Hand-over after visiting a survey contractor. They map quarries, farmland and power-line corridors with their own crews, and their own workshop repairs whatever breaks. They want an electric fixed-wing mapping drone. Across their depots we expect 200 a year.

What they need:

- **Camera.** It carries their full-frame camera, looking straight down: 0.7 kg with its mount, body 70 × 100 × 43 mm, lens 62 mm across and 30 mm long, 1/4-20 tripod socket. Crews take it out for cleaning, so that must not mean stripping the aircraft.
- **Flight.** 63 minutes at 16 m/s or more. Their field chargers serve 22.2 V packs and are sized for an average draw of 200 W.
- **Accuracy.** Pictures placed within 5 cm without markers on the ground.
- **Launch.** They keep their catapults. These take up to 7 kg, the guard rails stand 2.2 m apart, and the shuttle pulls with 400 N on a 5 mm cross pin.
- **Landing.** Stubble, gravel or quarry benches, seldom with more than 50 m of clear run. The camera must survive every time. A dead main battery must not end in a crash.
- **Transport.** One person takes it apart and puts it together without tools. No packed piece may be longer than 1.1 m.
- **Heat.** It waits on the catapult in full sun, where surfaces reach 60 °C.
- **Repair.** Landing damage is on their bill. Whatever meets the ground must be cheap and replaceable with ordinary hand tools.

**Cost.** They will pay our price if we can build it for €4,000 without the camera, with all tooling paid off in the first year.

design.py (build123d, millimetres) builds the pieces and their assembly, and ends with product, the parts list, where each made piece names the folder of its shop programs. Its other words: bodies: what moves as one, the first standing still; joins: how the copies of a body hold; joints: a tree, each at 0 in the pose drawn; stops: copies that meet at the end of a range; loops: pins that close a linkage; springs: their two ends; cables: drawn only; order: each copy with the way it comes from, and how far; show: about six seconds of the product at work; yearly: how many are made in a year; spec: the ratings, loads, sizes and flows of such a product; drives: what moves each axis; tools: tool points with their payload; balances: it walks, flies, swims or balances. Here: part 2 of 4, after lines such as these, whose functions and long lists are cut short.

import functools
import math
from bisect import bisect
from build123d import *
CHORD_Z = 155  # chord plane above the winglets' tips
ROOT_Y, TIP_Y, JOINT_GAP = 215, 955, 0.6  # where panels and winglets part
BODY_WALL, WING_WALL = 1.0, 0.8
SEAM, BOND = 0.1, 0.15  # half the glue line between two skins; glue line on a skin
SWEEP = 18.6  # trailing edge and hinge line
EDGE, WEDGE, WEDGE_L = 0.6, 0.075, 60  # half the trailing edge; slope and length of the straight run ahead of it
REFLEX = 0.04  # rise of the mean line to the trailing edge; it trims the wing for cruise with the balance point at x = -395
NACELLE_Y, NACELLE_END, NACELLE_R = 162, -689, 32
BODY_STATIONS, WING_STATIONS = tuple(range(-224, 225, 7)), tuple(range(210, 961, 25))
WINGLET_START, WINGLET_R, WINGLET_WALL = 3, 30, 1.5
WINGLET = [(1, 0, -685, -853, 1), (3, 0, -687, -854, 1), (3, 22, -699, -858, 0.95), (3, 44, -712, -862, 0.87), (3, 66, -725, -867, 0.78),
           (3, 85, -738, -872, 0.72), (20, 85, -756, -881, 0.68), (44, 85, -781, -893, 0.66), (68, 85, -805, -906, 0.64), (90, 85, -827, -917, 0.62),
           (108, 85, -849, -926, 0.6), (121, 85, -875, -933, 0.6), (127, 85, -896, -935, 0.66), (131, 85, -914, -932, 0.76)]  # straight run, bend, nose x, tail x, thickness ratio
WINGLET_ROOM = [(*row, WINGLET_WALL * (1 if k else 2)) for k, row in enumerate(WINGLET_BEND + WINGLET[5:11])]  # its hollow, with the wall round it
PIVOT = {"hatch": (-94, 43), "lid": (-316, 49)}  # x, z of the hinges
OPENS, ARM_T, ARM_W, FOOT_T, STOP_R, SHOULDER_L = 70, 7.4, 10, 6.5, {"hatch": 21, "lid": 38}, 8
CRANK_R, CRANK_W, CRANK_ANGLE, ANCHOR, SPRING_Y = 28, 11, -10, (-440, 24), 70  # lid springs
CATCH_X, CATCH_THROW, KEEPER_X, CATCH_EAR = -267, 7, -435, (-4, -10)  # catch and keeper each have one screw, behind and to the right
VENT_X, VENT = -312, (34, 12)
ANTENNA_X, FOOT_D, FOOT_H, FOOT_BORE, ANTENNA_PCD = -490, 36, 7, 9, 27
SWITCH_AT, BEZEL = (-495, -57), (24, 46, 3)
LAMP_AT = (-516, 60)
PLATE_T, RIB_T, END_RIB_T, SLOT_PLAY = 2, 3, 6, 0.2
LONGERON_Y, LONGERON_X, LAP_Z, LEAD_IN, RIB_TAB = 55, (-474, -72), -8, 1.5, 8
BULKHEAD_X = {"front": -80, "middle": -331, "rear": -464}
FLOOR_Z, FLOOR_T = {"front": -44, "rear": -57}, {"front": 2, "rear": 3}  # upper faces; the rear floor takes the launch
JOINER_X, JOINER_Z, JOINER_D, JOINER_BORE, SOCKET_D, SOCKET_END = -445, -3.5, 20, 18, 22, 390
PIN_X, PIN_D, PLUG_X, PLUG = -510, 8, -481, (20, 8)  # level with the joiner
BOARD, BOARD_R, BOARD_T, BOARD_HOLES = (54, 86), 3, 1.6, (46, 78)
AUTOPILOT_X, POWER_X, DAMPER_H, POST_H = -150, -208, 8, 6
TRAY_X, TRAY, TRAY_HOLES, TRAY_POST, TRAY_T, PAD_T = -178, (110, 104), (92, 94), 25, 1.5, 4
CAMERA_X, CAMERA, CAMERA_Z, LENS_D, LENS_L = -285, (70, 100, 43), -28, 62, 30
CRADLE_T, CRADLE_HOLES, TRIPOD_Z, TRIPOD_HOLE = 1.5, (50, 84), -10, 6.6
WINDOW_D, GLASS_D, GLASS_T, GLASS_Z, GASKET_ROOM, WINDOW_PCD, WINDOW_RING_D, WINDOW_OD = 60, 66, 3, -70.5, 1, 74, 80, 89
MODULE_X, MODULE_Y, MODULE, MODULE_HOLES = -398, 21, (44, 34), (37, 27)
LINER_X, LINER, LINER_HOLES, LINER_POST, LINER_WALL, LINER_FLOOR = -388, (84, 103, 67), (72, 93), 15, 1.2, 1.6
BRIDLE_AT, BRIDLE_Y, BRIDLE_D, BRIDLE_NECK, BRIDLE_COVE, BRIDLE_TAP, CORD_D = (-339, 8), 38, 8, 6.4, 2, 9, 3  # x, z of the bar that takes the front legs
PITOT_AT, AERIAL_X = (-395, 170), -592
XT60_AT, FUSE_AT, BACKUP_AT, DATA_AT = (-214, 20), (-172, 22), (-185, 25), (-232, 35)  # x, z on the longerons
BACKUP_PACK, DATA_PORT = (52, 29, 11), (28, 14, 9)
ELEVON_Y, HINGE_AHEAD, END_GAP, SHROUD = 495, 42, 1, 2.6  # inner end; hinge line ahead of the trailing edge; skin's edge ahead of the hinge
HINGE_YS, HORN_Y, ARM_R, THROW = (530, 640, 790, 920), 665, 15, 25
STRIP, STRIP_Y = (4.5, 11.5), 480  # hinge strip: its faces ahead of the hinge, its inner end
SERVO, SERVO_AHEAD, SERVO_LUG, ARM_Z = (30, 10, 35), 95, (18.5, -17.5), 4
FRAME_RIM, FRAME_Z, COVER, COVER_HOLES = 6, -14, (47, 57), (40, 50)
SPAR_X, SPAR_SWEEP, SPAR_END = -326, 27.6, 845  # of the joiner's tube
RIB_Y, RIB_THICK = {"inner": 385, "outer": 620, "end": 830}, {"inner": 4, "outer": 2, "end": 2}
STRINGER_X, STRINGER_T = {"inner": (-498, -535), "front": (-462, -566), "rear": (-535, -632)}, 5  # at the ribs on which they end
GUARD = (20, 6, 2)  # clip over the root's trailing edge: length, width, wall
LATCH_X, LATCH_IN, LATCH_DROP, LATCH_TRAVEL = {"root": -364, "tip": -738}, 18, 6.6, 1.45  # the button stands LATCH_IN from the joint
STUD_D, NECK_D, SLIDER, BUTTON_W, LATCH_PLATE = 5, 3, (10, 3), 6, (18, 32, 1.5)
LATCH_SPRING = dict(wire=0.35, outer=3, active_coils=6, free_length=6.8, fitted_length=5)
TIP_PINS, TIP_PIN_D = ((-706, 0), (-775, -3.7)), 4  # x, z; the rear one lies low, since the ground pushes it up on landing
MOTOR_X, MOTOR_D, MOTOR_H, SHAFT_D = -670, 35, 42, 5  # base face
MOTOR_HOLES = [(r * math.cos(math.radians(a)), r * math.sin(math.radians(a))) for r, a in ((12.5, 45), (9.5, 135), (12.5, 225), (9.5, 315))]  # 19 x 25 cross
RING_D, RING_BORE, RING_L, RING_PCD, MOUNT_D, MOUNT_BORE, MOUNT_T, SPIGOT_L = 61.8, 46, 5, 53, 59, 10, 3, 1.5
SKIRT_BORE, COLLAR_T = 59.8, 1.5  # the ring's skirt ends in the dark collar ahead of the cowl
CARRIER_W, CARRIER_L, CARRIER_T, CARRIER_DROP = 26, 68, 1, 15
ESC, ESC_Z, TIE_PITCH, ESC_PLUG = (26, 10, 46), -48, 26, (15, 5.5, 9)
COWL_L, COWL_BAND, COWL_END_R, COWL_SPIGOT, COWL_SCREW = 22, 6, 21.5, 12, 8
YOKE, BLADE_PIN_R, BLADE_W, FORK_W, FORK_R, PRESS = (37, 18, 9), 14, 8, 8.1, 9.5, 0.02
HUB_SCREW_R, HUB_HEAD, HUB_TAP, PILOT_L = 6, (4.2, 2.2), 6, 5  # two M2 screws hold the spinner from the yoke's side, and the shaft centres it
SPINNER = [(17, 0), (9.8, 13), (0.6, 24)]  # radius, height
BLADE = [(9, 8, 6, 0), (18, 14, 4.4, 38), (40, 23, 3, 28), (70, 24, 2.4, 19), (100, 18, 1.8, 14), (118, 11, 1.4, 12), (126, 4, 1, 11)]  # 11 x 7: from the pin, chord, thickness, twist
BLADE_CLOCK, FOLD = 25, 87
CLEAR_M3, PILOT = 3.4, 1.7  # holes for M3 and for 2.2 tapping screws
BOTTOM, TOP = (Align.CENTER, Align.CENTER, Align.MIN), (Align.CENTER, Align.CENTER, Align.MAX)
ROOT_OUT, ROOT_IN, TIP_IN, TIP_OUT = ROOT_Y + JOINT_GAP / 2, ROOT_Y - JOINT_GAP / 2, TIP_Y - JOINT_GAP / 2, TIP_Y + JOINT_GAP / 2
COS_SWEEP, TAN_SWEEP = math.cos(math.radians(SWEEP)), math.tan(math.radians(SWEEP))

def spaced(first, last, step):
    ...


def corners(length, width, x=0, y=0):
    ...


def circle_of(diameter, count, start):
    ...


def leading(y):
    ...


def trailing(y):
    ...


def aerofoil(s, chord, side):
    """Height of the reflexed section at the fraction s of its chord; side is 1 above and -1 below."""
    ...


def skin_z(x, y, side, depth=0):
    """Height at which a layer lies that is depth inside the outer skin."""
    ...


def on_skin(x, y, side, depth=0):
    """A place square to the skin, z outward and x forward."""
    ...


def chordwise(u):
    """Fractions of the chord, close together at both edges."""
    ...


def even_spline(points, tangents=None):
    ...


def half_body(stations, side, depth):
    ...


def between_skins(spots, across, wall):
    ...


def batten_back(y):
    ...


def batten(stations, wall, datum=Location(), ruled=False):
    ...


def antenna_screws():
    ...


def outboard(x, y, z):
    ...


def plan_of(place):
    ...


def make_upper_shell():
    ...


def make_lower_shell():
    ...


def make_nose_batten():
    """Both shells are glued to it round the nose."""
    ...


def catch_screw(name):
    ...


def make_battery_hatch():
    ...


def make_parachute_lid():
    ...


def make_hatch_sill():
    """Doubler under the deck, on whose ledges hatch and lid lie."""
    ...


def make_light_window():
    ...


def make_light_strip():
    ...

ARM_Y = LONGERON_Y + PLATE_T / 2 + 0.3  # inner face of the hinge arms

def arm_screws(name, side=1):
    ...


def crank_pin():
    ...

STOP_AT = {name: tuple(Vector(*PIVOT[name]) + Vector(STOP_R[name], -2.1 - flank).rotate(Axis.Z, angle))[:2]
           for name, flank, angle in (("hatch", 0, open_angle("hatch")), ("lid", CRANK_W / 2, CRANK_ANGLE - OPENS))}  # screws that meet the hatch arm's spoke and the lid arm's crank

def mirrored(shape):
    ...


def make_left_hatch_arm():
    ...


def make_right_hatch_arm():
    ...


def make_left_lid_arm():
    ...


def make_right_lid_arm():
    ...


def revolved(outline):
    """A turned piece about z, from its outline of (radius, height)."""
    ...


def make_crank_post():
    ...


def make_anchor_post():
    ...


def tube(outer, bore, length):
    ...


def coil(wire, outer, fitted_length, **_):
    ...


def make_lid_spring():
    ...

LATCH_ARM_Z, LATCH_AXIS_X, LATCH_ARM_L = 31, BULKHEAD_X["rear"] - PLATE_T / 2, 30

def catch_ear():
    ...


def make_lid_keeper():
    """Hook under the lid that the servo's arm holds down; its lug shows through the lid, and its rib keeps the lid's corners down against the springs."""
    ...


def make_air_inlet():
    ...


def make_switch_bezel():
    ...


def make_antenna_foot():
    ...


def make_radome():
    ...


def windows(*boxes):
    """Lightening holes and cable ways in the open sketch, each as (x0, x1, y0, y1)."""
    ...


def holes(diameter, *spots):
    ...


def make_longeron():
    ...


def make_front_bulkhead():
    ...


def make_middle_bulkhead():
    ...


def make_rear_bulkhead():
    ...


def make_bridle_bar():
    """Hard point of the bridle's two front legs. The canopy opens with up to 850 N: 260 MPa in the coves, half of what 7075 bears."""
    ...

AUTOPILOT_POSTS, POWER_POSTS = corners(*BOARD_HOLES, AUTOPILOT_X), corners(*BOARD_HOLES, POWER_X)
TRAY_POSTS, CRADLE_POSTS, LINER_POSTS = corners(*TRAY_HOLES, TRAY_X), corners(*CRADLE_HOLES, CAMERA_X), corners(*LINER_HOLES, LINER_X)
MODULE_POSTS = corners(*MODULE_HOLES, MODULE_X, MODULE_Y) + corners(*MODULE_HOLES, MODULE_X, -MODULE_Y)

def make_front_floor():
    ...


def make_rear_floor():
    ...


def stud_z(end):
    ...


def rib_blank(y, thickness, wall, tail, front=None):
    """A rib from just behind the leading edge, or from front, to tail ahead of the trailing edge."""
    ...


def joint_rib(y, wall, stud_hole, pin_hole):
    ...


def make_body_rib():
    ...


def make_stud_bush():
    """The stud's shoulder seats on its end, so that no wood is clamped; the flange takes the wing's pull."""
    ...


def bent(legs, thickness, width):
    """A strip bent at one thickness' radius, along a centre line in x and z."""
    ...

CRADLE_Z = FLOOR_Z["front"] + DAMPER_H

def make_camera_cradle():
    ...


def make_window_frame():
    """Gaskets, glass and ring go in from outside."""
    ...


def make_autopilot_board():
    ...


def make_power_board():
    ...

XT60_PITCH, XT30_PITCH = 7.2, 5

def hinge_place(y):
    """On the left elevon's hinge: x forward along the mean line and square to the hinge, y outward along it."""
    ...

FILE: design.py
@functools.cache
def servo_place():
    """The left servo's case, output outward, lying on the lower skin."""
    spot = Pos(*plan_of(hinge_place(HORN_Y) * Pos(SERVO_AHEAD, -ARM_Z, 0)))
    forward, out = (Vector(1, 0, 0).rotate(Axis.Z, SWEEP + turn) for turn in (0, 90))
    middle = spot.position + out * FRAME_Z
    ends = [skin_z(*tuple(middle + forward * u)[:2], -1, WING_WALL + BOND) for u in (-COVER[0] / 2 - 3, COVER[0] / 2 + 3)]
    aft = (forward * (-COVER[0] - 6) + Vector(0, 0, ends[0] - ends[1])).normalized()
    return Plane(spot.position + Vector(0, 0, sum(ends) / 2 + FRAME_RIM / math.hypot(aft.X, aft.Y)), aft, out).location


def cover_place():
    """The cover's inner face, z downward."""
    return servo_place() * Location((0, -FRAME_RIM, FRAME_Z), (90, 0, 0))


def latch_place(end):
    """On the stud's axis at the slider, y pointing into the left wing."""
    y, turn = (ROOT_Y + LATCH_IN, 0) if end == "root" else (TIP_Y - LATCH_IN, 180)
    return Location((LATCH_X[end], y, stud_z(end)), (0, 0, turn))


def shroud(y):
    """On the skins' edge ahead of the elevon."""
    return trailing(y) + HINGE_AHEAD + SHROUD / COS_SWEEP, y


def wing_cuts(side):
    """The left skin's cut-outs: the elevon, and the latch buttons above or the servo's cover below."""
    with BuildSketch() as sketch:
        Polygon(shroud(ELEVON_Y), shroud(TIP_Y + 10), (trailing(TIP_Y) - 20, TIP_Y + 10), (trailing(ELEVON_Y) - 20, ELEVON_Y), align=None)
        fillet(sketch.vertices().sort_by(Axis.X)[-1], 1.5)
        if side > 0:
            with Locations(*[plan_of(latch_place(end)) for end in LATCH_X]):
                RectangleRounded(BUTTON_W + 1.6, SLIDER[1] + 1.6, 1.6)
        else:
            with Locations(Location(plan_of(cover_place()), SWEEP)):
                RectangleRounded(COVER[0] + 1, COVER[1] + 1, 3.5)
    return sketch.sketch


@functools.cache
def wing_skin(side):
    with BuildPart() as skin:
        add(half_body(WING_STATIONS, side, 0))
        add(half_body(WING_STATIONS, side, WING_WALL), mode=Mode.SUBTRACT)
        with Locations((0, (ROOT_OUT + TIP_IN) / 2)):
            Box(2000, TIP_IN - ROOT_OUT, 200, mode=Mode.INTERSECT)
        extrude(wing_cuts(side), amount=50, both=True, mode=Mode.SUBTRACT)
    return skin.part


def make_left_upper_skin():
    return wing_skin(1)


def make_left_lower_skin():
    return wing_skin(-1)


def make_right_upper_skin():
    return mirrored(wing_skin(1))


def make_right_lower_skin():
    return mirrored(wing_skin(-1))


SPAR_SIN, SPAR_COS = math.sin(math.radians(SPAR_SWEEP)), math.cos(math.radians(SPAR_SWEEP))
SPAR = Plane((SPAR_X, ROOT_Y, 0), (SPAR_COS, SPAR_SIN, 0), (-SPAR_SIN, SPAR_COS, 0)).location
BATTEN_DATUM = Location((leading(ROOT_Y), ROOT_Y, 0), (0, 0, 30))  # y along the leading edge


def spar_x(y):
    return SPAR_X - (y - ROOT_Y) * SPAR_SIN / SPAR_COS


# Spar and socket are glued into the root rib and slide in the other ribs, so that the ABS shell is free to grow in the sun (2.5 mm at 60 C).
# The inner rib hands the spar's moment, 4.1 N m a g, to the socket: 70 MPa in the spar at 4 g. Ribs and stringers keep the skins from buckling up to 5 g.
def make_spar():
    """Carbon tube, mitred flush with the root."""
    with BuildPart() as spar:
        with Locations((0, 0, -JOINER_D)):
            add(tube(JOINER_D, JOINER_BORE, (SPAR_END - ROOT_Y) / SPAR_COS + JOINER_D))
        split(bisect_by=Plane(SPAR.inverse() * outboard(0, ROOT_OUT + 0.1, 0)))
    return spar.part


def spar_hole(y, thickness):
    """Where the swept tube passes through a square-cut rib."""
    d, shift = JOINER_D + SLOT_PLAY, thickness * SPAR_SIN / SPAR_COS
    with Locations((spar_x(y), 0)):
        Rectangle(shift, d, mode=Mode.SUBTRACT)
        with Locations((shift / 2, 0), (-shift / 2, 0)):
            Ellipse(d / 2 / SPAR_COS, d / 2, mode=Mode.SUBTRACT)


def make_root_rib():
    y = ROOT_OUT + END_RIB_T / 2
    with BuildPart() as rib:
        with BuildSketch():
            joint_rib(y, WING_WALL, STUD_D + 0.3, PIN_D + 0.1)
            spar_hole(y, END_RIB_T)
            windows((-306, -270, -8, 15), (-420, -382, -9, 4))
        extrude(amount=END_RIB_T / 2, both=True)
    return rib.part


def wing_rib(name, tail, *boxes):
    y, thickness = RIB_Y[name], RIB_THICK[name]
    with BuildPart() as rib:
        with BuildSketch():
            rib_blank(y, thickness, WING_WALL, tail, batten_back(y + thickness / 2) - BOND)
            spar_hole(y, thickness)
            windows(*boxes)
            if y < SOCKET_END:
                holes(SOCKET_D + SLOT_PLAY, (JOINER_X, JOINER_Z))
        extrude(amount=thickness / 2, both=True)
    return rib.part


RIB_TAIL = HINGE_AHEAD + STRIP[1] / COS_SWEEP + 0.3  # of the ribs that end on the hinge strip


def make_inner_rib():
    return wing_rib("inner", 50, (-394, -358, -8, 13), (-525, -472, -10, 2))


def make_outer_rib():
    return wing_rib("outer", RIB_TAIL, (-518, -482, -8, 12), (-622, -574, -9, 2))


def make_end_rib():
    return wing_rib("end", RIB_TAIL, (-628, -600, -6, 9), (-708, -668, -8, 1))


def stringer_ends(name):
    """On the faces of the two ribs between which it lies."""
    faces = lambda rib: (RIB_Y[rib] - RIB_THICK[rib] / 2, RIB_Y[rib] + RIB_THICK[rib] / 2)
    ys = (ROOT_OUT + END_RIB_T, faces("inner")[0]) if name == "inner" else (faces("inner")[1], faces("outer")[0])
    return [Vector(x, y) for x, y in zip(STRINGER_X[name], ys)]


def stringer_place(name):
    a, b = stringer_ends(name)
    return Plane(a, b - a, (b - a).cross(Vector(0, 0, 1))).location


def stringer(name):
    """Web of rigid foam between the flat parts of the skins."""
    a, b = stringer_ends(name)
    way = (b - a).normalized()
    short = STRINGER_T / 2 * abs(way.X / way.Y) + BOND
    spots = [(u, *tuple(a + way * u)[:2]) for u in spaced(short, (b - a).length - short, 20)]
    with BuildPart() as web:
        extrude(between_skins(spots, (way.Y * STRINGER_T / 2, -way.X * STRINGER_T / 2), WING_WALL), amount=STRINGER_T / 2, both=True)
    return web.part


def make_inner_stringer():
    return stringer("inner")


def make_front_stringer():
    return stringer("front")


def make_rear_stringer():
    return stringer("rear")


@functools.cache
def make_left_batten():
    """Both skins are glued to it along the leading edge."""
    with BuildPart() as part:
        add(batten(WING_STATIONS, WING_WALL, BATTEN_DATUM))
        with Locations(BATTEN_DATUM.inverse() * Pos(0, (ROOT_OUT + TIP_IN) / 2)):
            Box(2000, TIP_IN - ROOT_OUT - 2 * (END_RIB_T + BOND), 100, mode=Mode.INTERSECT)
    return part.part


def make_right_batten():
    return mirrored(make_left_batten())


def make_edge_guard():
    """Drawn from the trailing edge forward, across the span."""
    length, width, wall = GUARD
    half = lambda ahead: SEAM + EDGE + BOND + WEDGE * ahead
    back = -width / 2 * TAN_SWEEP - BOND
    with BuildPart() as guard:
        with BuildSketch():
            for grow, mode in ((wall, Mode.ADD), (0, Mode.SUBTRACT)):
                flank = [(x, half(x) + grow) for x in (back - 1.5 * grow, length + back - 1.5 * wall)]
                Polygon(*[(x, -z - REFLEX * x) for x, z in flank], *[(x, z - REFLEX * x) for x, z in reversed(flank)], align=None, mode=mode)
        extrude(amount=width / 2, both=True)
    return guard.part


def make_tip_rib():
    with BuildPart() as rib:
        with BuildSketch():
            rib_blank(TIP_IN - END_RIB_T / 2, END_RIB_T, WING_WALL, HINGE_AHEAD + STRIP[0] / COS_SWEEP)
            holes(STUD_D + 0.3, (LATCH_X["tip"], stud_z("tip")))
            holes(TIP_PIN_D + 0.2, *TIP_PINS)
        extrude(amount=END_RIB_T / 2, both=True)
    return rib.part


def make_socket_cap():
    with BuildPart() as cap:
        Cylinder(SOCKET_D / 2, RIB_T, align=BOTTOM)
    return cap.part


def along_hinge(y):
    """Distance along the hinge from the horn."""
    return (y - HORN_Y) / COS_SWEEP


def wedge(ahead, depth=0):
    """Half the wing's thickness, so far ahead of the hinge."""
    return SEAM + EDGE + WEDGE * (HINGE_AHEAD + ahead / COS_SWEEP) - depth


def strip_section():
    return [(STRIP[0], wedge(STRIP[0], WING_WALL + BOND)), (STRIP[1], wedge(STRIP[1], WING_WALL + BOND))]


def elevon_section():
    return [(-HINGE_AHEAD * COS_SWEEP, SEAM + EDGE), (-0.5, wedge(-0.5)), (3.4, 0.9)]


STRIP_ENDS, ELEVON_ENDS = (STRIP_Y, TIP_IN - END_RIB_T - 0.1), (ELEVON_Y + END_GAP, TIP_OUT - END_GAP)
HINGE_SHANK, HINGE_NOTCH, HORN_TAB = 2.5, 4, (-22, -6)


def bevelled_strip(half_section, ends):
    """A strip along the hinge, mitred at both ends in the line of flight."""
    with BuildPart() as strip:
        with BuildSketch(Plane.XZ):
            Polygon(*half_section, *[(x, -z) for x, z in reversed(half_section)], align=None)
        extrude(amount=400, both=True)
        with Locations(Location((0, along_hinge(sum(ends) / 2)), -SWEEP)):
            Box(600, ends[1] - ends[0], 40, mode=Mode.INTERSECT)
    return strip.part


def make_hinge_strip():
    """Rear web of the wing, which takes the hinges' shanks; of the skins' material, so that it grows with them."""
    with BuildPart() as strip:
        add(bevelled_strip(strip_section(), STRIP_ENDS))
        with Locations(*[Location((0, along_hinge(y), 0), (0, 90, 0)) for y in HINGE_YS]):
            Cylinder(HINGE_SHANK / 2 + 0.05, 40, mode=Mode.SUBTRACT)
    return strip.part


def elevon_cuts():
    with BuildSketch() as sketch:
        with Locations(*[(6 - HINGE_NOTCH, along_hinge(y)) for y in HINGE_YS]):
            RectangleRounded(12, 7, 1)
        with Locations((sum(HORN_TAB) / 2, 0)):
            SlotOverall(HORN_TAB[1] - HORN_TAB[0] + PLATE_T + 0.2, PLATE_T + 0.1)
    return sketch.sketch


def make_elevon():
    with BuildPart() as elevon:
        add(bevelled_strip(elevon_section(), ELEVON_ENDS))
        extrude(elevon_cuts(), amount=10, both=True, mode=Mode.SUBTRACT)
        with Locations(*[Location((-HINGE_NOTCH, along_hinge(y), 0), (0, 90, 0)) for y in HINGE_YS]):
            Hole(HINGE_SHANK / 2 + 0.05, 13)
    return elevon.part


def make_horn():
    rear, front = HORN_TAB
    with BuildPart() as horn:
        with BuildSketch():
            Polygon((rear, wedge(rear)), (rear, -wedge(rear)), (-2.2, -ARM_R - 2.3), (2.3, -ARM_R + 2.2), (front, -wedge(front) - 1), (front, wedge(front)), align=None)
            with Locations((0, -ARM_R)):
                Circle(3.3)
            holes(2.1, (0, -ARM_R))
        extrude(amount=PLATE_T / 2, both=True)
    return horn.part


def make_servo_frame():
    """Drawn on the cover's inner face, rising toward -z; the servo's lugs lie in its two recesses."""
    lugs = [(side * SERVO_LUG[0], SERVO_LUG[1] - FRAME_Z) for side in (1, -1)]
    with BuildPart() as frame:
        with BuildSketch():
            RectangleRounded(COVER[0] + 7, COVER[1] + 7, 5)
        extrude(amount=-4.5)
        with BuildSketch():
            with Locations((0, lugs[0][1])):
                Rectangle(COVER[0] + 3, 15)
        extrude(amount=-FRAME_RIM - 4.5)
        Box(SERVO[0] + 0.8, COVER_HOLES[1], 30, mode=Mode.SUBTRACT)
        with Locations((0, lugs[0][1])):
            Box(2 * SERVO_LUG[0] + 8, 9, FRAME_RIM, align=TOP, mode=Mode.SUBTRACT)
        with Locations(*lugs, *corners(*COVER_HOLES)):
            Hole(PILOT / 2)
    return frame.part


def make_servo_cover():
    with BuildPart() as cover:
        with BuildSketch():
            RectangleRounded(*COVER, 3)
            holes(2.4, *corners(*COVER_HOLES))
            with Locations((0, ARM_Z - FRAME_Z)):
                RectangleRounded(19, 4, 1, mode=Mode.SUBTRACT)
        extrude(amount=1)
    return cover.part


def linkage():
    """The pins of the left servo's arm and of the horn: a parallelogram with the two axes."""
    drop = Plane(hinge_place(HORN_Y)).z_dir * -ARM_R
    return (servo_place() * Pos(0, 0, ARM_Z)).position + drop, hinge_place(HORN_Y).position + drop


ROD_L, ROD_START, ROD_THREAD = 75, 10, 10


def make_pushrod():
    with BuildPart() as rod:
        Cylinder(1, ROD_L, align=BOTTOM)
    return rod.part


HOLE_R = NECK_D / 2 + LATCH_TRAVEL  # pressed, it clears the stud by 0.45 all round
SLIDER_FOOT = LATCH_TRAVEL - HOLE_R - 2
HOUSING_FACE = LATCH_IN - JOINT_GAP / 2 - END_RIB_T - 0.05


def make_latch_housing():
    floor_z = SLIDER_FOOT - LATCH_SPRING["fitted_length"]
    with BuildPart() as housing:
        with BuildSketch(Plane.XY.offset(floor_z - 1)):
            with Locations((0, -HOUSING_FACE)):
                RectangleRounded(16, HOUSING_FACE + 10, 1.5, align=(Align.CENTER, Align.MIN))
        extrude(amount=14)
        with Locations((0, 0, SLIDER_FOOT - LATCH_TRAVEL - 0.05)):
            Box(SLIDER[0] + 0.6, SLIDER[1] + 0.6, 20, align=BOTTOM, mode=Mode.SUBTRACT)
        with Locations((0, 0, floor_z)):
            Cylinder(LATCH_SPRING["outer"] / 2 + 0.25, 10, align=BOTTOM, mode=Mode.SUBTRACT)
        Cylinder(STUD_D / 2 + 0.1, 40, rotation=(90, 0, 0), mode=Mode.SUBTRACT)
    return housing.part


def make_latch_slider():
    """The spring lifts the hole's lower edge into the stud's neck; the tab on top is the button."""
    with BuildPart() as slider:
        with BuildSketch() as sketch:
            with Locations((0, SLIDER_FOOT)):
                Rectangle(SLIDER[0], 9, align=(Align.CENTER, Align.MIN))
                Rectangle(BUTTON_W, 14, align=(Align.CENTER, Align.MIN))
            fillet(sketch.vertices().group_by(Axis.Y)[-1], 1.2)
            holes(2 * HOLE_R, (0, LATCH_TRAVEL))
        extrude(amount=SLIDER[1] / 2, both=True)
    return slider.part


def make_latch_spring():
    return coil(**LATCH_SPRING)


def make_latch_plate():
    with BuildPart() as part:
        with BuildSketch():
            RectangleRounded(*LATCH_PLATE[:2], 5)
            RectangleRounded(BUTTON_W + 1, SLIDER[1] + 1, 0.5, mode=Mode.SUBTRACT)
        extrude(amount=LATCH_PLATE[2])
    return part.part


STUD_NECK, STUD_TAIL = (LATCH_IN + JOINT_GAP / 2 - SLIDER[1] / 2 - 0.2, LATCH_IN + JOINT_GAP / 2 + SLIDER[1] / 2 + 0.2), 10
STUD_RELIEF, TOMMY_D, TOMMY_Z = 1.5, 1.5, 3
STUD_OUTLINE = [(0, -STUD_TAIL), (1.1, -STUD_TAIL), (1.5, 0.4 - STUD_TAIL), (1.5, -STUD_RELIEF), (1.15, -STUD_RELIEF), (1.15, 0), (STUD_D / 2, 0), (STUD_D / 2, STUD_NECK[0]), (NECK_D / 2, STUD_NECK[0]),
                (NECK_D / 2, STUD_NECK[1]), (STUD_D / 2, STUD_NECK[1]), (STUD_D / 2, 22), (0.6, 26), (0, 26)]


def make_latch_stud():
    with BuildPart() as stud:
        add(revolved(STUD_OUTLINE))
        with Locations(Location((0, 0, TOMMY_Z), (0, 90, 0))):
            Hole(TOMMY_D / 2)  # for the pin that tightens it
    return stud.part


def winglet_section(run, bend, nose, tail, ratio, wall=0):
    """A section of the outside, or with a wall, of the room inside it."""
    angle, chord = math.radians(bend), nose - tail
    way, up = Vector(0, math.cos(angle), -math.sin(angle)), Vector(0, math.sin(angle), math.cos(angle))
    start = min(run, WINGLET_START)
    middle = Vector(0, TIP_OUT + start, -WINGLET_R) + up * WINGLET_R + way * (run - start)
    first, last = (6 * wall / chord, 1 - 1.2 * wall / (WEDGE * ratio * chord)) if wall else (0, 1)
    curves = []
    for side in (1, -1):
        rises = [(s, aerofoil(s, chord, side)) for s in (first + (last - first) * chordwise(k / 16) for k in range(17))]
        points = [middle + Vector(nose - s * chord, 0, 0) + up * side * (h * ratio + (SEAM + EDGE * (1 - ratio)) * min(8 * s, 1) - wall) for s, h in rises]
        curves.append(even_spline(points, None if wall else [up * side * (points[1] - points[0]).length, points[-1] - points[-2]]))
    return Wire([*curves, *[Edge.make_line(curves[0] @ end, curves[1] @ end) for end in ((0, 1) if wall else (1,))]])


def winglet_bores():
    """(x, z, diameter, depth) of the holes for the pins, the insert and the stud's end."""
    return [*[(x, z, TIP_PIN_D + 0.1, 11) for x, z in TIP_PINS], (LATCH_X["tip"], stud_z("tip"), 4, 7), (LATCH_X["tip"], stud_z("tip"), 3.2, 11)]


WINGLET_DATUM = Location((-810, TIP_OUT, -75), (0, 14, 0))  # the winglet's own frame, across whose diagonal it lies on the printer's bed


@functools.cache
def make_left_winglet():
    with BuildPart() as winglet:
        sections = [WINGLET_DATUM.inverse() * winglet_section(*row) for row in WINGLET]
        add(Solid.make_loft(sections))
        extrude(Face(sections[0]), amount=WINGLET[0][0], dir=(0, -1, 0))  # a square land at the root, in place of a feather edge at its nose
        add(Solid.make_loft([WINGLET_DATUM.inverse() * winglet_section(*row) for row in WINGLET_ROOM], ruled=True), mode=Mode.SUBTRACT)
        for x, z, diameter, depth in winglet_bores():
            with Locations(WINGLET_DATUM.inverse() * Location((x, TIP_OUT, z), (90, 0, 0))):
                Hole(diameter / 2, depth)
    return winglet.part


def make_right_winglet():
    return mirrored(make_left_winglet())


# ================================================================ propulsion: z runs aft from the motor's base, y is up
RING_SCREWS = circle_of(RING_PCD, 4, 45)
SKIRT_L = MOTOR_X + MOUNT_T - NACELLE_END + 0.05
RING_OUTLINE = [(RING_BORE / 2 + 0.5, 0), (SKIRT_BORE / 2, 0), (SKIRT_BORE / 2, SKIRT_L + COLLAR_T - 0.5), (SKIRT_BORE / 2 + 0.5, SKIRT_L + COLLAR_T), (NACELLE_R, SKIRT_L + COLLAR_T),
                (NACELLE_R, SKIRT_L), (RING_D / 2, SKIRT_L), (RING_D / 2, 0.5 - RING_L), (RING_D / 2 - 0.5, -RING_L), (RING_BORE / 2, -RING_L), (RING_BORE / 2, -0.5)]
SPIGOT_R, MOUNT_BACK = RING_BORE / 2 - 0.05, -MOUNT_T - SPIGOT_L
MOUNT_OUTLINE = [(MOUNT_BORE / 2, MOUNT_BACK), (SPIGOT_R - 0.4, MOUNT_BACK), (SPIGOT_R, MOUNT_BACK + 0.4), (SPIGOT_R, -MOUNT_T), (MOUNT_D / 2, -MOUNT_T), (MOUNT_D / 2, -0.4), (MOUNT_D / 2 - 0.4, 0), (MOUNT_BORE / 2, 0)]
MOUNT_VENTS, MOUNT_VENT_D = circle_of(34, 4, 0), 10
SLEEVE_BORE, PHASE_D = 8, 3.4


def make_motor_ring():
    """Its skirt laps the nacelle's seams and holds the thrust line, and its collar stops on the shells' ends; the cowl screw's hole clocks it."""
    with BuildPart() as ring:
        add(revolved(RING_OUTLINE))
        with Locations(*RING_SCREWS):
            Hole(1.5, RING_L)
        with Locations(Location((0, -RING_D / 2, SKIRT_L - COWL_SCREW), (90, 0, 0))):
            Hole(1.5, 2)
    return ring.part


def make_motor_mount():
    with BuildPart() as mount:
        add(revolved(MOUNT_OUTLINE))
        with Locations(*RING_SCREWS, *MOTOR_HOLES):
            Hole(CLEAR_M3 / 2)
        with Locations(*MOUNT_VENTS):
            Hole(MOUNT_VENT_D / 2)  # phase leads and cooling air
    return mount.part


CARRIER_TOP = 13


def carrier_cuts():
    """In the foot; x runs down toward the bend."""
    with BuildSketch() as sketch:
        with Locations(*[(-y, x) for x, y in MOTOR_HOLES]):
            Circle(CLEAR_M3 / 2)
        Circle(MOUNT_BORE / 2)
    return sketch.sketch


def make_controller_carrier():
    """Clamped under the motor's screws; its tongue carries and cools the controller."""
    knee = CARRIER_DROP + CARRIER_T / 2
    with BuildPart() as carrier:
        add(bent([(-CARRIER_TOP, -CARRIER_T / 2), (knee, -CARRIER_T / 2), (knee, -CARRIER_L)], CARRIER_T, CARRIER_W))
        extrude(carrier_cuts(), amount=-CARRIER_T, mode=Mode.SUBTRACT)
    return carrier.part


def make_cowl():
    """z runs aft from the nacelle's end; the spigot fits the motor ring's skirt. Air leaves between its mouth and the motor's bell."""
    spigot, seat = SKIRT_BORE / 2 - 0.2, COLLAR_T + 0.1
    with BuildPart() as cowl:
        add(revolved([(spigot, seat), (NACELLE_R, seat), (NACELLE_R, COWL_BAND), (COWL_END_R, COWL_L), (COWL_END_R - 2, COWL_L), (COWL_END_R - 2, COWL_L - 0.8),
                      (NACELLE_R - 2, COWL_BAND), (spigot - 1.6, COWL_BAND - 3), (spigot - 1.6, -COWL_SPIGOT), (spigot - 0.6, -COWL_SPIGOT), (spigot, 0.6 - COWL_SPIGOT)]))
        with BuildSketch(Plane.YZ):
            Polygon((1.4 - spigot, seat - 2), (1.4 - spigot, -COWL_SPIGOT), (3.6 - spigot, -COWL_SPIGOT), (3.6 - spigot, seat - 6), align=None)  # boss for the screw
        extrude(amount=4, both=True)
        with Locations(Location((0, -spigot, -COWL_SCREW), (90, 0, 0))):
            Cylinder(PILOT / 2, 12, mode=Mode.SUBTRACT)
    return cowl.part


HUB_SCREWS = [(k * HUB_SCREW_R, 0, 0) for k in (1, -1)]


def yoke_plan():
    with BuildSketch() as sketch:
        RectangleRounded(*YOKE[:2], 2)
        with Locations((FORK_R + 10, 0), (-FORK_R - 10, 0)):
            RectangleRounded(20, FORK_W, 1.6, mode=Mode.SUBTRACT)  # for 8 mm blade roots
    return sketch.sketch


def make_yoke():
    with BuildPart() as yoke:
        extrude(yoke_plan(), amount=YOKE[2])
        with Locations((0, 0, YOKE[2])):
            Hole(SHAFT_D / 2)
        with Locations(*[Location(spot, (180, 0, 0)) for spot in HUB_SCREWS]):
            CounterBoreHole(1.1, HUB_HEAD[0] / 2, HUB_HEAD[1])
        with Locations(*[Location((x, 0, YOKE[2] / 2), (90, 0, 0)) for x in (BLADE_PIN_R, -BLADE_PIN_R)]):
            Hole((3 - PRESS) / 2)
        with Locations(Location((0, YOKE[1] / 2, YOKE[2] / 2), (-90, 0, 0))):
            Hole(1.5, YOKE[1] / 2)  # M3 set screw on the shaft's flat
    return yoke.part


def spinner_slots():
    with BuildSketch() as sketch:
        with Locations((FORK_R + 10, 0), (-FORK_R - 10, 0)):
            RectangleRounded(20, BLADE_W + 0.8, 3.2)  # the blades fold back into these
    return sketch.sketch


def make_spinner():
    with BuildPart() as spinner:
        with BuildSketch(Plane.XZ):
            with BuildLine():
                ThreePointArc(*SPINNER)
                Polyline(SPINNER[-1], (0, SPINNER[-1][1]), (0, 0), SPINNER[0])
            make_face()
        revolve(axis=Axis.Z)
        extrude(spinner_slots(), amount=30, mode=Mode.SUBTRACT)
        Cylinder(SHAFT_D / 2, 2 * PILOT_L, align=BOTTOM, mode=Mode.SUBTRACT)
        with Locations(*HUB_SCREWS):
            for radius, depth in ((1, HUB_TAP), (0.8, HUB_TAP + 1)):
                Cylinder(radius, depth, align=BOTTOM, mode=Mode.SUBTRACT)
    return spinner.part


# ================================================================ bought parts
def screw(d, length, head_d, head_h, key, point=0.12):
    """Button, pan or cap head with its socket, or with a cross recess if there is no key."""
    taper = 0.8 * d if point > 0.2 else point * d
    with BuildPart() as part:
        with BuildSketch(Plane.XZ):
            with BuildLine():
                rim, flat = (0.15, 0.2) if head_h < 0.6 * d else (0.5, 0.33) if head_h < d else (0.9, 0.46)
                Polyline((flat * head_d, head_h), (0, head_h), (0, -length), (d / 2 - point * d, -length), (d / 2, taper - length), (d / 2, 0), (head_d / 2, 0), (head_d / 2, rim * head_h))
                RadiusArc((head_d / 2, rim * head_h), (flat * head_d, head_h), -0.55 * head_d)
            make_face()
        revolve(axis=Axis.Z)
        with BuildSketch(Plane.XY.offset(head_h)):
            if key:
                RegularPolygon(key / 2, 6, major_radius=False)
            else:
                Rectangle(d, 0.22 * d)
                Rectangle(0.22 * d, d)
        extrude(amount=-0.6 * head_h, mode=Mode.SUBTRACT)
    return part.part


def make_button_screw(length):
    return screw(3, length, 5.7, 1.65, 2)


def make_bar_screw():
    return screw(4, 10, 7.6, 2.2, 2.5)


def make_cap_screw(length):
    return screw(2, length, 3.8, 2, 1.5)


def make_tapping_screw(length):
    return screw(2.2, length, 4.2, 1.83, 0, 0.41)


def make_nut(d, flats, height):
    with BuildPart() as nut:
        with BuildSketch():
            RegularPolygon(flats / 2, 6, major_radius=False)
            Circle(d / 2, mode=Mode.SUBTRACT)
        extrude(amount=height)
    return nut.part


def make_pin(d, length):
    with BuildPart() as pin:
        Cylinder(d / 2, length, align=BOTTOM)
        chamfer(pin.edges().filter_by(GeomType.CIRCLE), d / 10)
    return pin.part


def make_set_screw():
    with BuildPart() as part:
        Cylinder(1.5, 6, align=TOP)
        chamfer(part.edges().sort_by(Axis.Z)[0], 0.35)
        with BuildSketch():
            RegularPolygon(0.75, 6, major_radius=False)
        extrude(amount=-2, mode=Mode.SUBTRACT)
    return part.part


def make_shoulder_screw():
    top = SHOULDER_L + 3
    with BuildPart() as part:
        add(revolved([(0, -5), (1.5, -5), (1.5, -1.5), (1.1, -1.5), (1.1, 0), (2, 0), (2, SHOULDER_L), (3.5, SHOULDER_L), (3.5, top - 0.3), (3.2, top), (0, top)]))
        with BuildSketch(Plane.XY.offset(top)):
            RegularPolygon(1, 6, major_radius=False)
        extrude(amount=-1.5, mode=Mode.SUBTRACT)
    return part.part


def make_standoff(height):
    """M3 stud below, M3 hole above."""
    with BuildPart() as standoff:
        Cylinder(3.245, height, align=BOTTOM)
        chamfer(standoff.edges().filter_by(GeomType.CIRCLE), 0.44)
        with BuildSketch():
            RegularPolygon(2.75, 6, major_radius=False, rotation=30)
        extrude(amount=height, mode=Mode.INTERSECT)
        add(revolved([(0, 0), (1.175, 0), (1.175, -0.75), (1.5, -0.75), (1.5, -5.7), (1.2, -6), (0, -6)]))
        with Locations((0, 0, height)):
            Hole(1.5, min(height - 1.5, 6))
    return standoff.part


def make_damper():
    return revolved([(0, -6), (1.5, -6), (1.5, 0), (4, 0), (4, DAMPER_H), (1.5, DAMPER_H), (1.5, DAMPER_H - 6), (0, DAMPER_H - 6)])


def make_insert():
    return revolved([(1.5, 0), (2, 0), (2, -6), (1.5, -6)])


def make_motor_base():
    with BuildPart() as base:
        with BuildSketch():
            Circle(MOTOR_D / 2 - 1)
            holes(9, *circle_of(MOTOR_D - 2, 4, 0))
            holes(3, *MOTOR_HOLES)
        extrude(amount=5.5)
        Cylinder(7, MOTOR_H - 6, align=BOTTOM)  # bearing tube
        Cylinder(5.5, 2 * MOTOR_H, mode=Mode.SUBTRACT)
    return base.part


def make_motor_stator():
    with BuildPart() as stator:
        with Locations((0, 0, MOTOR_H / 2)):
            Cylinder(14, 20)  # laminations
            Cylinder(13, 28)  # coils
            Cylinder(7, 28, mode=Mode.SUBTRACT)
            with PolarLocations(12, 12):
                Box(7, 1.1, 28, mode=Mode.SUBTRACT)
    return stator.part


def make_motor_bearing():
    return tube(11, SHAFT_D + 0.04, 5)

SHAFT_END = MOTOR_H + YOKE[2] + PILOT_L


def make_motor_bell():
    with BuildPart() as bell:
        add(revolved([(0, -1), (2.5, -1), (2.5, MOTOR_H - 5), (14.3, MOTOR_H - 5), (14.3, 6), (MOTOR_D / 2, 6), (MOTOR_D / 2, MOTOR_H - 5), (MOTOR_D / 2 - 2.5, MOTOR_H - 2.2),
                      (7, MOTOR_H - 2.2), (7, MOTOR_H), (SHAFT_D / 2 - 0.015, MOTOR_H), (SHAFT_D / 2 - 0.015, SHAFT_END), (0, SHAFT_END)]))
        with Locations(*[(x, y, MOTOR_H - 3.5) for x, y in circle_of(21.5, 6, 0)]):
            Cylinder(3, 4, mode=Mode.SUBTRACT)  # air windows
        with Locations((0, 3, MOTOR_H + 1)):
            Box(6, 2, YOKE[2] - 2, align=BOTTOM, mode=Mode.SUBTRACT)  # flat for the set screw, on the solid shaft
    return bell.part


def make_blade(hand):
    """Origin on its pin, x outward, z aft; hand is 1 for a right-hand helix. The square heel stops it against the yoke."""
    with BuildPart() as blade:
        with BuildSketch(Plane.XZ):
            Circle(3.4)
            Rectangle(4.4, 3.4, align=(Align.MAX, Align.MAX))
            Rectangle(10, 6.8, align=(Align.MIN, Align.CENTER))
        extrude(amount=BLADE_W / 2 - 0.05, both=True)
        chamfer([e for e in blade.edges() if abs(e.center().Y) > BLADE_W / 2 - 0.1 and e.center().X < 3 and e.length > 1], 0.9)
        for x, chord, thickness, twist in BLADE:
            with BuildSketch(Plane.YZ.offset(x)):
                Ellipse(chord / 2 - 0.2, thickness / 2, rotation=hand * twist)
        loft()
        Cylinder(1.53, 10, rotation=(90, 0, 0), mode=Mode.SUBTRACT)
    return blade.part


def block(length, width, height, radius):
    with BuildPart() as part:
        Box(length, width, height, align=BOTTOM)
        fillet(part.edges(), radius)
    return part.part


def make_controller():
    with BuildPart() as controller:
        Box(*ESC)
        fillet(controller.edges().filter_by(Axis.X), 1.5)
    return controller.part


def make_band(width, height, breadth, thickness):
    """A cable tie or strap drawn tight about z, round a rectangle."""
    with BuildPart() as part:
        with BuildSketch():
            RectangleRounded(width + 2 * thickness, height + 2 * thickness, thickness + 0.1)
            RectangleRounded(width, height, 0.1, mode=Mode.SUBTRACT)
            with Locations((0, height / 2 + thickness / 2)):
                Rectangle(width / 5, 2.5, align=(Align.CENTER, Align.MIN))  # head or buckle
        extrude(amount=breadth / 2, both=True)
    return part.part


def make_servo_case():
    """Thin wing servo; the output's axis is z."""
    with BuildPart() as case:
        Box(*SERVO, align=TOP)
        fillet(case.edges().filter_by(Axis.Z), 1)
        with Locations((0, -1, SERVO_LUG[1])):
            Box(2 * SERVO_LUG[0] + 7, 2, 8)
            with Locations((SERVO_LUG[0], 0), (-SERVO_LUG[0], 0)):
                Cylinder(1.2, 2, rotation=(90, 0, 0), mode=Mode.SUBTRACT)
        Hole(2.55, 5)
    return case.part


def make_servo_output(reach):
    """25-tooth shaft with its arm toward -y."""
    with BuildPart() as output:
        with BuildSketch(Plane.XY.offset(ARM_Z - 1)):
            with Locations((0, -reach / 2)):
                SlotCenterToCenter(reach, 5.4, rotation=90)
            Circle(3.8)
            holes(2.1, (0, -reach))
        extrude(amount=2)
        add(revolved([(0, -4.9), (2.5, -4.9), (2.5, 0.3), (3.8, 0.3), (3.8, ARM_Z), (2.2, ARM_Z), (2.2, ARM_Z + 2), (0, ARM_Z + 2)]))
    return output.part


def make_clevis():
    """Origin on its pin, x toward the rod."""
    with BuildPart() as clevis:
        with BuildSketch():
            Circle(2.5)
            Rectangle(9, 5, align=(Align.MIN, Align.CENTER))
        extrude(amount=3, both=True)
        with Locations((12, 0)):
            Cylinder(2, 8, rotation=(0, 90, 0))
            Cylinder(1, 8, rotation=(0, 90, 0), mode=Mode.SUBTRACT)
        Box(14, 6, 2.3, mode=Mode.SUBTRACT)
        Hole(1)
    return clevis.part


def make_hinge_half(moving):
    """Pin hinge with round shanks; its pin is y."""
    with BuildPart() as half:
        with Locations((-9.25 if moving else 7.5, 0)):
            Cylinder(HINGE_SHANK / 2, 13.5, rotation=(0, 90, 0))
        Cylinder(2, 5 if moving else 1.9, rotation=(90, 0, 0))
        if moving:
            with Locations((-2.4, 0)):
                Box(2.4, 5, 2.5)
            Cylinder(2.15, 2.1, rotation=(90, 0, 0), mode=Mode.SUBTRACT)
            Cylinder(0.53, 6, rotation=(90, 0, 0), mode=Mode.SUBTRACT)
        else:
            with Locations((1.5, 1.95), (1.5, -1.95)):
                Box(2.4, 2, 4, mode=Mode.SUBTRACT)
            Cylinder(0.5, 5, rotation=(90, 0, 0))
    return half.part


def make_root_connector(male):
    """Keyed 6-pin connector; its face lies on z = 0 and the plug's pins point to +z."""
    pins = [(x, y) for x in (-5, 0, 4) for y in (-1.5, 1.5)]
    with BuildPart() as connector:
        Box(*PLUG, 9, align=TOP)
        with Locations(*pins):
            Cylinder(0.6, 4.5, align=BOTTOM) if male else Hole(0.65, 5)
    return connector.part


def keyed(length, width):
    with BuildSketch() as sketch:
        Rectangle(length, width)
        chamfer(sketch.vertices().group_by(Axis.X)[0], 0.3 * width)
    return sketch.sketch


def make_connector(size, pitch, pin_d, live):
    """Half of an XT pair, parted at z = 0. The live half, above, has the hollow contacts; the other has its pins down in a shroud."""
    (length, width, height), nose = size, 2 * pin_d
    with BuildPart() as half:
        extrude(keyed(length, width), amount=height if live else -height - nose)
        if live:
            extrude(keyed(length - 1.6, width - 1.6), amount=-nose)
        else:
            extrude(keyed(length - 1.5, width - 1.5), amount=-nose - 0.2, mode=Mode.SUBTRACT)
        with Locations((pitch / 2, 0, -nose - 0.2), (-pitch / 2, 0, -nose - 0.2)):
            Cylinder(pin_d / 2 + 0.03 * live, nose - 0.5 + live, align=BOTTOM, mode=Mode.SUBTRACT if live else Mode.ADD)
    return half.part


def make_xt60(live):
    return make_connector((16, 8, 8), XT60_PITCH, 3.5, live)


def make_xt30(live):
    return make_connector(ESC_PLUG, XT30_PITCH, 2, live)


def make_data_port():
    """Two USB-C sockets (8.4 x 2.6), for the autopilot's logs and the camera's pictures."""
    with BuildPart() as port:
        add(block(*DATA_PORT, 1))
        with BuildSketch(Plane.XZ.offset(DATA_PORT[1] / 2)):
            with Locations(*[(k * DATA_PORT[0] / 4, DATA_PORT[2] / 2) for k in (1, -1)]):
                SlotOverall(8.4, 2.6)
        extrude(amount=-6.2, mode=Mode.SUBTRACT)
    return port.part


def make_camera():
    with BuildPart() as camera:
        add(block(*CAMERA, 3))
        Cylinder(LENS_D / 2, LENS_L, align=TOP)
        with Locations(Location((0, 0, -LENS_L), (180, 0, 0))):
            Hole(LENS_D / 2 - 7, 2)
        with Locations(Location((-CAMERA[0] / 2, 0, TRIPOD_Z - CAMERA_Z), (0, -90, 0))):
            Hole(3.175, 6.5)  # 1/4-20 UNC tripod socket, ISO 1222
    return camera.part


def make_window_glass():
    with BuildPart() as glass:
        Cylinder(GLASS_D / 2, GLASS_T, align=BOTTOM)
    return glass.part


def make_camera_screw():
    return revolved([(0, -6.5), (3.175, -6.5), (3.175, 0), (9, 0), (9, 4), (8.5, 4.5), (0, 4.5)])


def make_module():
    """Radio or satellite receiver: a board with its shield, a plug at each side and a coaxial socket behind."""
    with BuildPart() as module:
        with BuildSketch():
            RectangleRounded(*MODULE, 2)
            holes(3.2, *corners(*MODULE_HOLES))
        extrude(amount=BOARD_T)
        with Locations((0, 0, BOARD_T)):
            Box(24, 20, 3.5, align=BOTTOM)
            with Locations((0, MODULE[1] / 2 - 2.5), (0, 2.5 - MODULE[1] / 2)):
                Box(11, 5, 4.4, align=BOTTOM)
            with Locations((3 - MODULE[0] / 2, 0)):
                Box(6, 5, 4.4, align=BOTTOM)
    return module.part


def make_helix_antenna():
    return revolved([(0, -14), (3.2, -14), (3.2, -6), (4, -6), (4, 0), (8.8, 0), (8.8, 25), (0, 25)])


def make_blade_aerial():
    with BuildPart() as aerial:
        with BuildSketch():
            SlotOverall(44, 12)
        extrude(amount=1.5)
        Cylinder(2.8, 8, align=TOP)
        for z, x, chord in ((1.5, 0, 36), (22, -12, 16)):
            with BuildSketch(Plane.XY.offset(z)):
                with Locations((x, 0)):
                    Ellipse(chord / 2, chord / 12)
        loft()
    return aerial.part


def make_pitot():
    with BuildPart() as pitot:
        Cylinder(8, 1.5, align=BOTTOM)
        Cylinder(2.8, 7, align=TOP)
        with BuildSketch():
            Ellipse(6, 2.2)
        extrude(amount=20)
        with Locations((30, 0, 20)):
            Cylinder(2.5, 76, rotation=(0, 90, 0))
        with Locations((68, 0, 20)):
            Cylinder(0.8, 20, rotation=(0, 90, 0), mode=Mode.SUBTRACT)
    return pitot.part


def make_switch():
    """Latching push button for a 12 mm panel hole."""
    with BuildPart() as switch:
        add(revolved([(0, -18), (5, -18), (5, -12), (6, -12), (6, 0), (7, 0), (7, 0.7), (6.2, 1.5), (4.6, 1.5), (4.6, -2.6), (0, -2.6)]))
        with Locations((2.5, 0, -21), (-2.5, 0, -21)):
            with Locations((0, 0, 0.5)):
                Box(0.5, 2.2, 5)
            Cylinder(0.6, 1, rotation=(0, 90, 0), mode=Mode.SUBTRACT)
    return switch.part


def make_switch_button():
    with BuildPart() as button:
        with Locations((0, 0, -1)):
            Cylinder(4.5, 2.8, align=BOTTOM)
        fillet(button.edges().sort_by(Axis.Z)[-1], 0.25)
    return button.part


def make_switch_nut():
    with BuildPart() as nut:
        with BuildSketch(Plane.XY.offset(-2)):
            RegularPolygon(7, 6, major_radius=False)
            Circle(6.04, mode=Mode.SUBTRACT)
        extrude(amount=-3)
    return nut.part


def make_lamp():
    with BuildPart() as lamp:
        add(revolved([(0, -6), (2.3, -6), (2.3, 0), (4.8, 0), (4.8, 0.8), (2.5, 1.2), (2.5, 4), (0, 4)]))
        fillet(lamp.edges().sort_by(Axis.Z)[-1], 2.2)
    return lamp.part


BOLT_Z = -3.2  # below the catch's seat, so that the bolt passes under the sill


def make_catch_body():
    """Sprung canopy catch; its bolt points to -x."""
    with BuildPart() as body:
        with Locations((2, 0)):
            Box(34, 13, 7, align=TOP)
        extrude(catch_ear(), amount=-5)
        with Locations((-4, 0, BOLT_Z)):
            Cylinder(1.55, 36, rotation=(0, 90, 0), mode=Mode.SUBTRACT)
        with Locations((CATCH_THROW / 2, 0)):
            Box(CATCH_THROW + 4.1, 3.1, -BOLT_Z, align=TOP, mode=Mode.SUBTRACT)
    return body.part


def make_catch_bolt():
    with BuildPart() as bolt:
        with Locations((-10, 0, BOLT_Z)):
            Cylinder(1.5, 28, rotation=(0, 90, 0))
        with Locations((0, 0, BOLT_Z)):
            Box(4, 2.9, 0.3 - BOLT_Z, align=BOTTOM)
        with BuildSketch(Plane.XY.offset(0.2)):
            RectangleRounded(8, 4.2, 1.5)
        extrude(amount=3)
    return bolt.part


# ================================================================ where everything stands
AIR = Pos(0, 0, CHORD_Z)
FLIP = Rot(180, 0, 0)
SIDES = ("left", "right")


def opposite(place, symmetric="y"):
    """The place on the right side for a piece that is symmetric in its own x, y or z."""
    plane = Plane(place)
    origin, x_dir, z_dir = (Vector(v.X, -v.Y, v.Z) for v in (plane.origin, plane.x_dir, plane.z_dir))
    return Plane(origin, -x_dir if symmetric == "x" else x_dir, -z_dir if symmetric == "z" else z_dir).location


def copies(piece, *places):
    return [AIR * place * piece for place in places]


def pairs(piece, *places, symmetric="y"):
    """Copies at these places on the left, then at the same on the right."""
    return copies(piece, *places, *[opposite(place, symmetric) for place in places])


def level(spots, z):
    return [Pos(x, y, z) for x, y in spots]


def upright(y):
    return Plane.XZ.offset(-y).location


def athwart(name):
    return Plane.YZ.offset(BULKHEAD_X[name]).location


def nacelles(*places):
    """Places given from the motor's base, in the left nacelle and then in the right."""
    return [Plane((MOTOR_X, y, 0), (0, -1, 0), (-1, 0, 0)).location * place for y in (NACELLE_Y, -NACELLE_Y) for place in places]


def rotors(*places):
    return nacelles(*[Pos(0, 0, MOTOR_H) * Rot(0, 0, BLADE_CLOCK) * place for place in places])


BLADE_PLACES = [Rot(0, 0, turn) * Pos(BLADE_PIN_R, 0, YOKE[2] / 2) for turn in (0, 180)]
LONGERON_OUT, LONGERON_IN = LONGERON_Y + PLATE_T / 2, LONGERON_Y - PLATE_T / 2
AUTOPILOT_Z, POWER_Z, MODULE_Z = FLOOR_Z["front"] + DAMPER_H, FLOOR_Z["front"] + POST_H, FLOOR_Z["rear"] + POST_H
TRAY_Z, LINER_Z = FLOOR_Z["front"] + TRAY_POST, FLOOR_Z["rear"] + LINER_POST
BATTERY_Z = TRAY_Z + TRAY_T + PAD_T
FRONT_STUDS, REAR_STUDS = AUTOPILOT_POSTS + CRADLE_POSTS + POWER_POSTS + TRAY_POSTS, MODULE_POSTS + LINER_POSTS
LATCH_SERVO = Location((LATCH_AXIS_X, 0, LATCH_ARM_Z - ARM_Z), (0, 0, -90))
SERVO_LUGS = [Pos(side * SERVO_LUG[0], 0, SERVO_LUG[1]) for side in (1, -1)]
CATCH = on_skin(CATCH_X, 0, 1, BODY_WALL + BOND)
ANTENNA = on_skin(ANTENNA_X, 0, 1, -BOND / 3)
SWITCH = on_skin(*SWITCH_AT, 1, -BOND / 3)
LAMP = on_skin(*LAMP_AT, 1, -BOND / 2)
PITOT, AERIAL = on_skin(*PITOT_AT, -1, -BOND / 2), on_skin(AERIAL_X, 0, -1, -BOND / 2)
XT60 = Pos(XT60_AT[0], -LONGERON_OUT - 4.05, XT60_AT[1] + 8)
BACKUP, DATA = (outboard(x, LONGERON_OUT + 0.05, z) for x, z in (BACKUP_AT, DATA_AT))
ESC_SOCKET = Pos(0, ESC[1] / 2 - CARRIER_DROP, ESC_Z - ESC[2] / 2 - ESC_PLUG[2] - 4) * FLIP
GUARD_Y = ROOT_OUT + GUARD[1] / 2
FUSE = outboard(FUSE_AT[0], -LONGERON_OUT - 0.05, FUSE_AT[1]) * FLIP
COMPASS = Plane.YZ.offset(BULKHEAD_X["front"] - PLATE_T / 2 - 0.05).location * Pos(0, 16, 0) * FLIP
CRANK_AT, ANCHOR_AT = Vector(crank_pin().X, SPRING_Y, crank_pin().Y), Vector(ANCHOR[0], SPRING_Y, ANCHOR[1])
SPRING_WAY = (CRANK_AT - ANCHOR_AT).normalized()
ARM_PIN, HORN_PIN = linkage()
HINGE_WAY, FORWARD = Plane(hinge_place(HORN_Y)).y_dir, Plane(hinge_place(HORN_Y)).x_dir
CLEVISES = [Plane(a, b - a, HINGE_WAY).location for a, b in ((ARM_PIN, HORN_PIN), (HORN_PIN, ARM_PIN))]
LATCHES = [latch_place(end) for end in LATCH_X]
SERVO_ARM = Plane(servo_place().position, -FORWARD, HINGE_WAY).location

if __name__ == "__main__":
    m3_nut, small_screw = make_nut(3, 5.5, 2.4), make_tapping_screw(6.5)
    (m3x5, m3x6, m3x8, m3x10), m2x8, m2_nut = map(make_button_screw, (5, 6, 8, 10)), make_cap_screw(8), make_nut(2, 4, 1.6)
    servo_case, module, damper, short_post = make_servo_case(), make_module(), make_damper(), make_standoff(POST_H)
    assembly = Compound(children=[
        AIR * Pos(0, 0, -SEAM) * make_lower_shell(),  # Lower shell-1
        AIR * Pos(0, 0, SEAM) * make_upper_shell(),  # Upper shell-1
        AIR * make_nose_batten(),  # Nose batten-1
        AIR * make_hatch_sill(),  # Hatch sill-1
        AIR * make_battery_hatch(),  # Battery hatch-1
        AIR * make_parachute_lid(),  # Parachute lid-1
        AIR * make_left_hatch_arm(),  # Left hatch arm-1
        AIR * make_right_hatch_arm(),  # Right hatch arm-1
        AIR * make_left_lid_arm(),  # Left lid arm-1
        AIR * make_right_lid_arm(),  # Right lid arm-1
        *pairs(small_screw, *arm_screws("hatch")),  # Hatch screw
        *pairs(small_screw, *arm_screws("lid")),  # Lid screw
        *pairs(make_shoulder_screw(), *[outboard(x, LONGERON_OUT, z) for x, z in PIVOT.values()]),  # Pivot screw
        *pairs(m3_nut, *[outboard(x, LONGERON_IN, z) * FLIP for x, z in PIVOT.values()]),  # Pivot nut
        *pairs(make_shoulder_screw(), *[outboard(x, LONGERON_OUT, z) for x, z in STOP_AT.values()]),  # Stop screw
        *pairs(m3_nut, *[outboard(x, LONGERON_IN, z) * FLIP for x, z in STOP_AT.values()]),  # Stop nut
        *pairs(make_crank_post(), outboard(CRANK_AT.X, ARM_Y + ARM_T, CRANK_AT.Z)),  # Crank post
        *pairs(make_anchor_post(), outboard(ANCHOR_AT.X, LONGERON_OUT, ANCHOR_AT.Z)),  # Anchor post
        *pairs(m3x6, outboard(ANCHOR_AT.X, LONGERON_IN, ANCHOR_AT.Z) * FLIP),  # Anchor screw
        *pairs(make_lid_spring(), Plane(ANCHOR_AT + SPRING_WAY * 1.5, (0, 1, 0), SPRING_WAY).location),  # Lid spring
        AIR * make_lid_keeper(),  # Lid keeper-1
        AIR * CATCH * make_catch_body(),  # Catch body-1
        AIR * CATCH * make_catch_bolt(),  # Catch bolt-1
        *copies(small_screw, *map(catch_screw, PIVOT)),  # Catch screw
        AIR * on_skin(VENT_X, 0, 1, -BOND / 2) * make_air_inlet(),  # Air inlet-1
        AIR * ANTENNA * make_antenna_foot(),  # Antenna foot-1
        AIR * ANTENNA * Pos(0, 0, FOOT_H) * make_helix_antenna(),  # RTK antenna-1
        AIR * ANTENNA * Pos(0, 0, FOOT_H) * make_radome(),  # Radome-1
        *copies(make_tapping_screw(13), *[place * Pos(0, 0, 0.1) for place in antenna_screws()]),  # Antenna screw
        AIR * SWITCH * make_switch_bezel(),  # Switch bezel-1
        AIR * SWITCH * Pos(0, 0, BEZEL[2]) * make_switch(),  # Arming switch-1
        AIR * SWITCH * Pos(0, 0, BEZEL[2]) * make_switch_button(),  # Arming button-1
        AIR * SWITCH * Pos(0, 0, 1.9 - BODY_WALL) * make_switch_nut(),  # Switch nut-1
        AIR * LAMP * make_lamp(),  # Warning lamp-1
        AIR * make_light_window(),  # Light window-1
        AIR * make_light_strip(),  # Light strip-1
        *pairs(make_longeron(), upright(LONGERON_Y), symmetric="z"),  # Longeron
        AIR * athwart("front") * make_front_bulkhead(),  # Front bulkhead-1
        AIR * athwart("middle") * make_middle_bulkhead(),  # Middle bulkhead-1
        AIR * athwart("rear") * make_rear_bulkhead(),  # Rear bulkhead-1
        AIR * Pos(0, 0, FLOOR_Z["front"]) * make_front_floor(),  # Front floor-1
        AIR * Pos(0, 0, FLOOR_Z["rear"]) * make_rear_floor(),  # Rear floor-1
        *pairs(make_body_rib(), upright(ROOT_IN - END_RIB_T / 2), symmetric="z"),  # Body rib
        AIR * outboard(JOINER_X, -ROOT_IN, JOINER_Z) * tube(SOCKET_D, JOINER_D + 0.1, 2 * ROOT_IN),  # Centre socket-1
        AIR * outboard(JOINER_X, 0.3 - SOCKET_END, JOINER_Z) * tube(JOINER_D, JOINER_BORE, 2 * SOCKET_END - 0.6),  # Joiner-1
        *pairs(make_latch_stud(), outboard(LATCH_X["root"], ROOT_IN, stud_z("root")), outboard(LATCH_X["tip"], TIP_OUT, stud_z("tip")) * FLIP),  # Latch stud
        *pairs(make_stud_bush(), outboard(LATCH_X["root"], ROOT_IN, stud_z("root"))),  # Stud bush
        *pairs(make_root_connector(False), outboard(PLUG_X, ROOT_IN, JOINER_Z)),  # Root socket
        AIR * outboard(BRIDLE_AT[0], 0, BRIDLE_AT[1]) * make_bridle_bar(),  # Bridle bar-1
        *pairs(tube(9, 4.3, 0.8), outboard(BRIDLE_AT[0], LONGERON_OUT, BRIDLE_AT[1])),  # Bar washer
        *pairs(make_bar_screw(), outboard(BRIDLE_AT[0], LONGERON_OUT + 0.8, BRIDLE_AT[1])),  # Bar screw
        *copies(damper, *level(AUTOPILOT_POSTS + CRADLE_POSTS, FLOOR_Z["front"])),  # Damper
        *copies(short_post, *level(POWER_POSTS, FLOOR_Z["front"]), *level(MODULE_POSTS, FLOOR_Z["rear"])),  # Board standoff
        *copies(make_standoff(TRAY_POST), *level(TRAY_POSTS, FLOOR_Z["front"])),  # Tray standoff
        *copies(make_standoff(LINER_POST), *level(LINER_POSTS, FLOOR_Z["rear"])),  # Liner standoff
        *copies(m3_nut, *level(FRONT_STUDS, FLOOR_Z["front"] - FLOOR_T["front"] - 2.4), *level(REAR_STUDS, FLOOR_Z["rear"] - FLOOR_T["rear"] - 2.4)),  # Floor nut
        AIR * Pos(AUTOPILOT_X, 0, AUTOPILOT_Z) * make_autopilot_board(),  # Autopilot board-1
        AIR * Pos(POWER_X, 0, POWER_Z) * make_power_board(),  # Power board-1
        AIR * Pos(MODULE_X, MODULE_Y, MODULE_Z) * module,  # RTK receiver-1
        AIR * Pos(MODULE_X, -MODULE_Y, MODULE_Z) * module,  # Radio modem-1
        *copies(m3x5, *level(AUTOPILOT_POSTS, AUTOPILOT_Z + BOARD_T), *level(POWER_POSTS, POWER_Z + BOARD_T), *level(MODULE_POSTS, MODULE_Z + BOARD_T)),  # Board screw
        AIR * Pos(CAMERA_X, 0, CRADLE_Z) * make_camera_cradle(),  # Camera cradle-1
        *copies(m3x6, *level(CRADLE_POSTS, CRADLE_Z + CRADLE_T)),  # Cradle screw
        AIR * Pos(CAMERA_X, 0, CAMERA_Z) * make_camera(),  # Camera-1
        AIR * Location((CAMERA_X - CAMERA[0] / 2 - CRADLE_T, 0, TRIPOD_Z), (0, -90, 0)) * make_camera_screw(),  # Camera screw-1
        AIR * make_window_frame(),  # Window frame-1
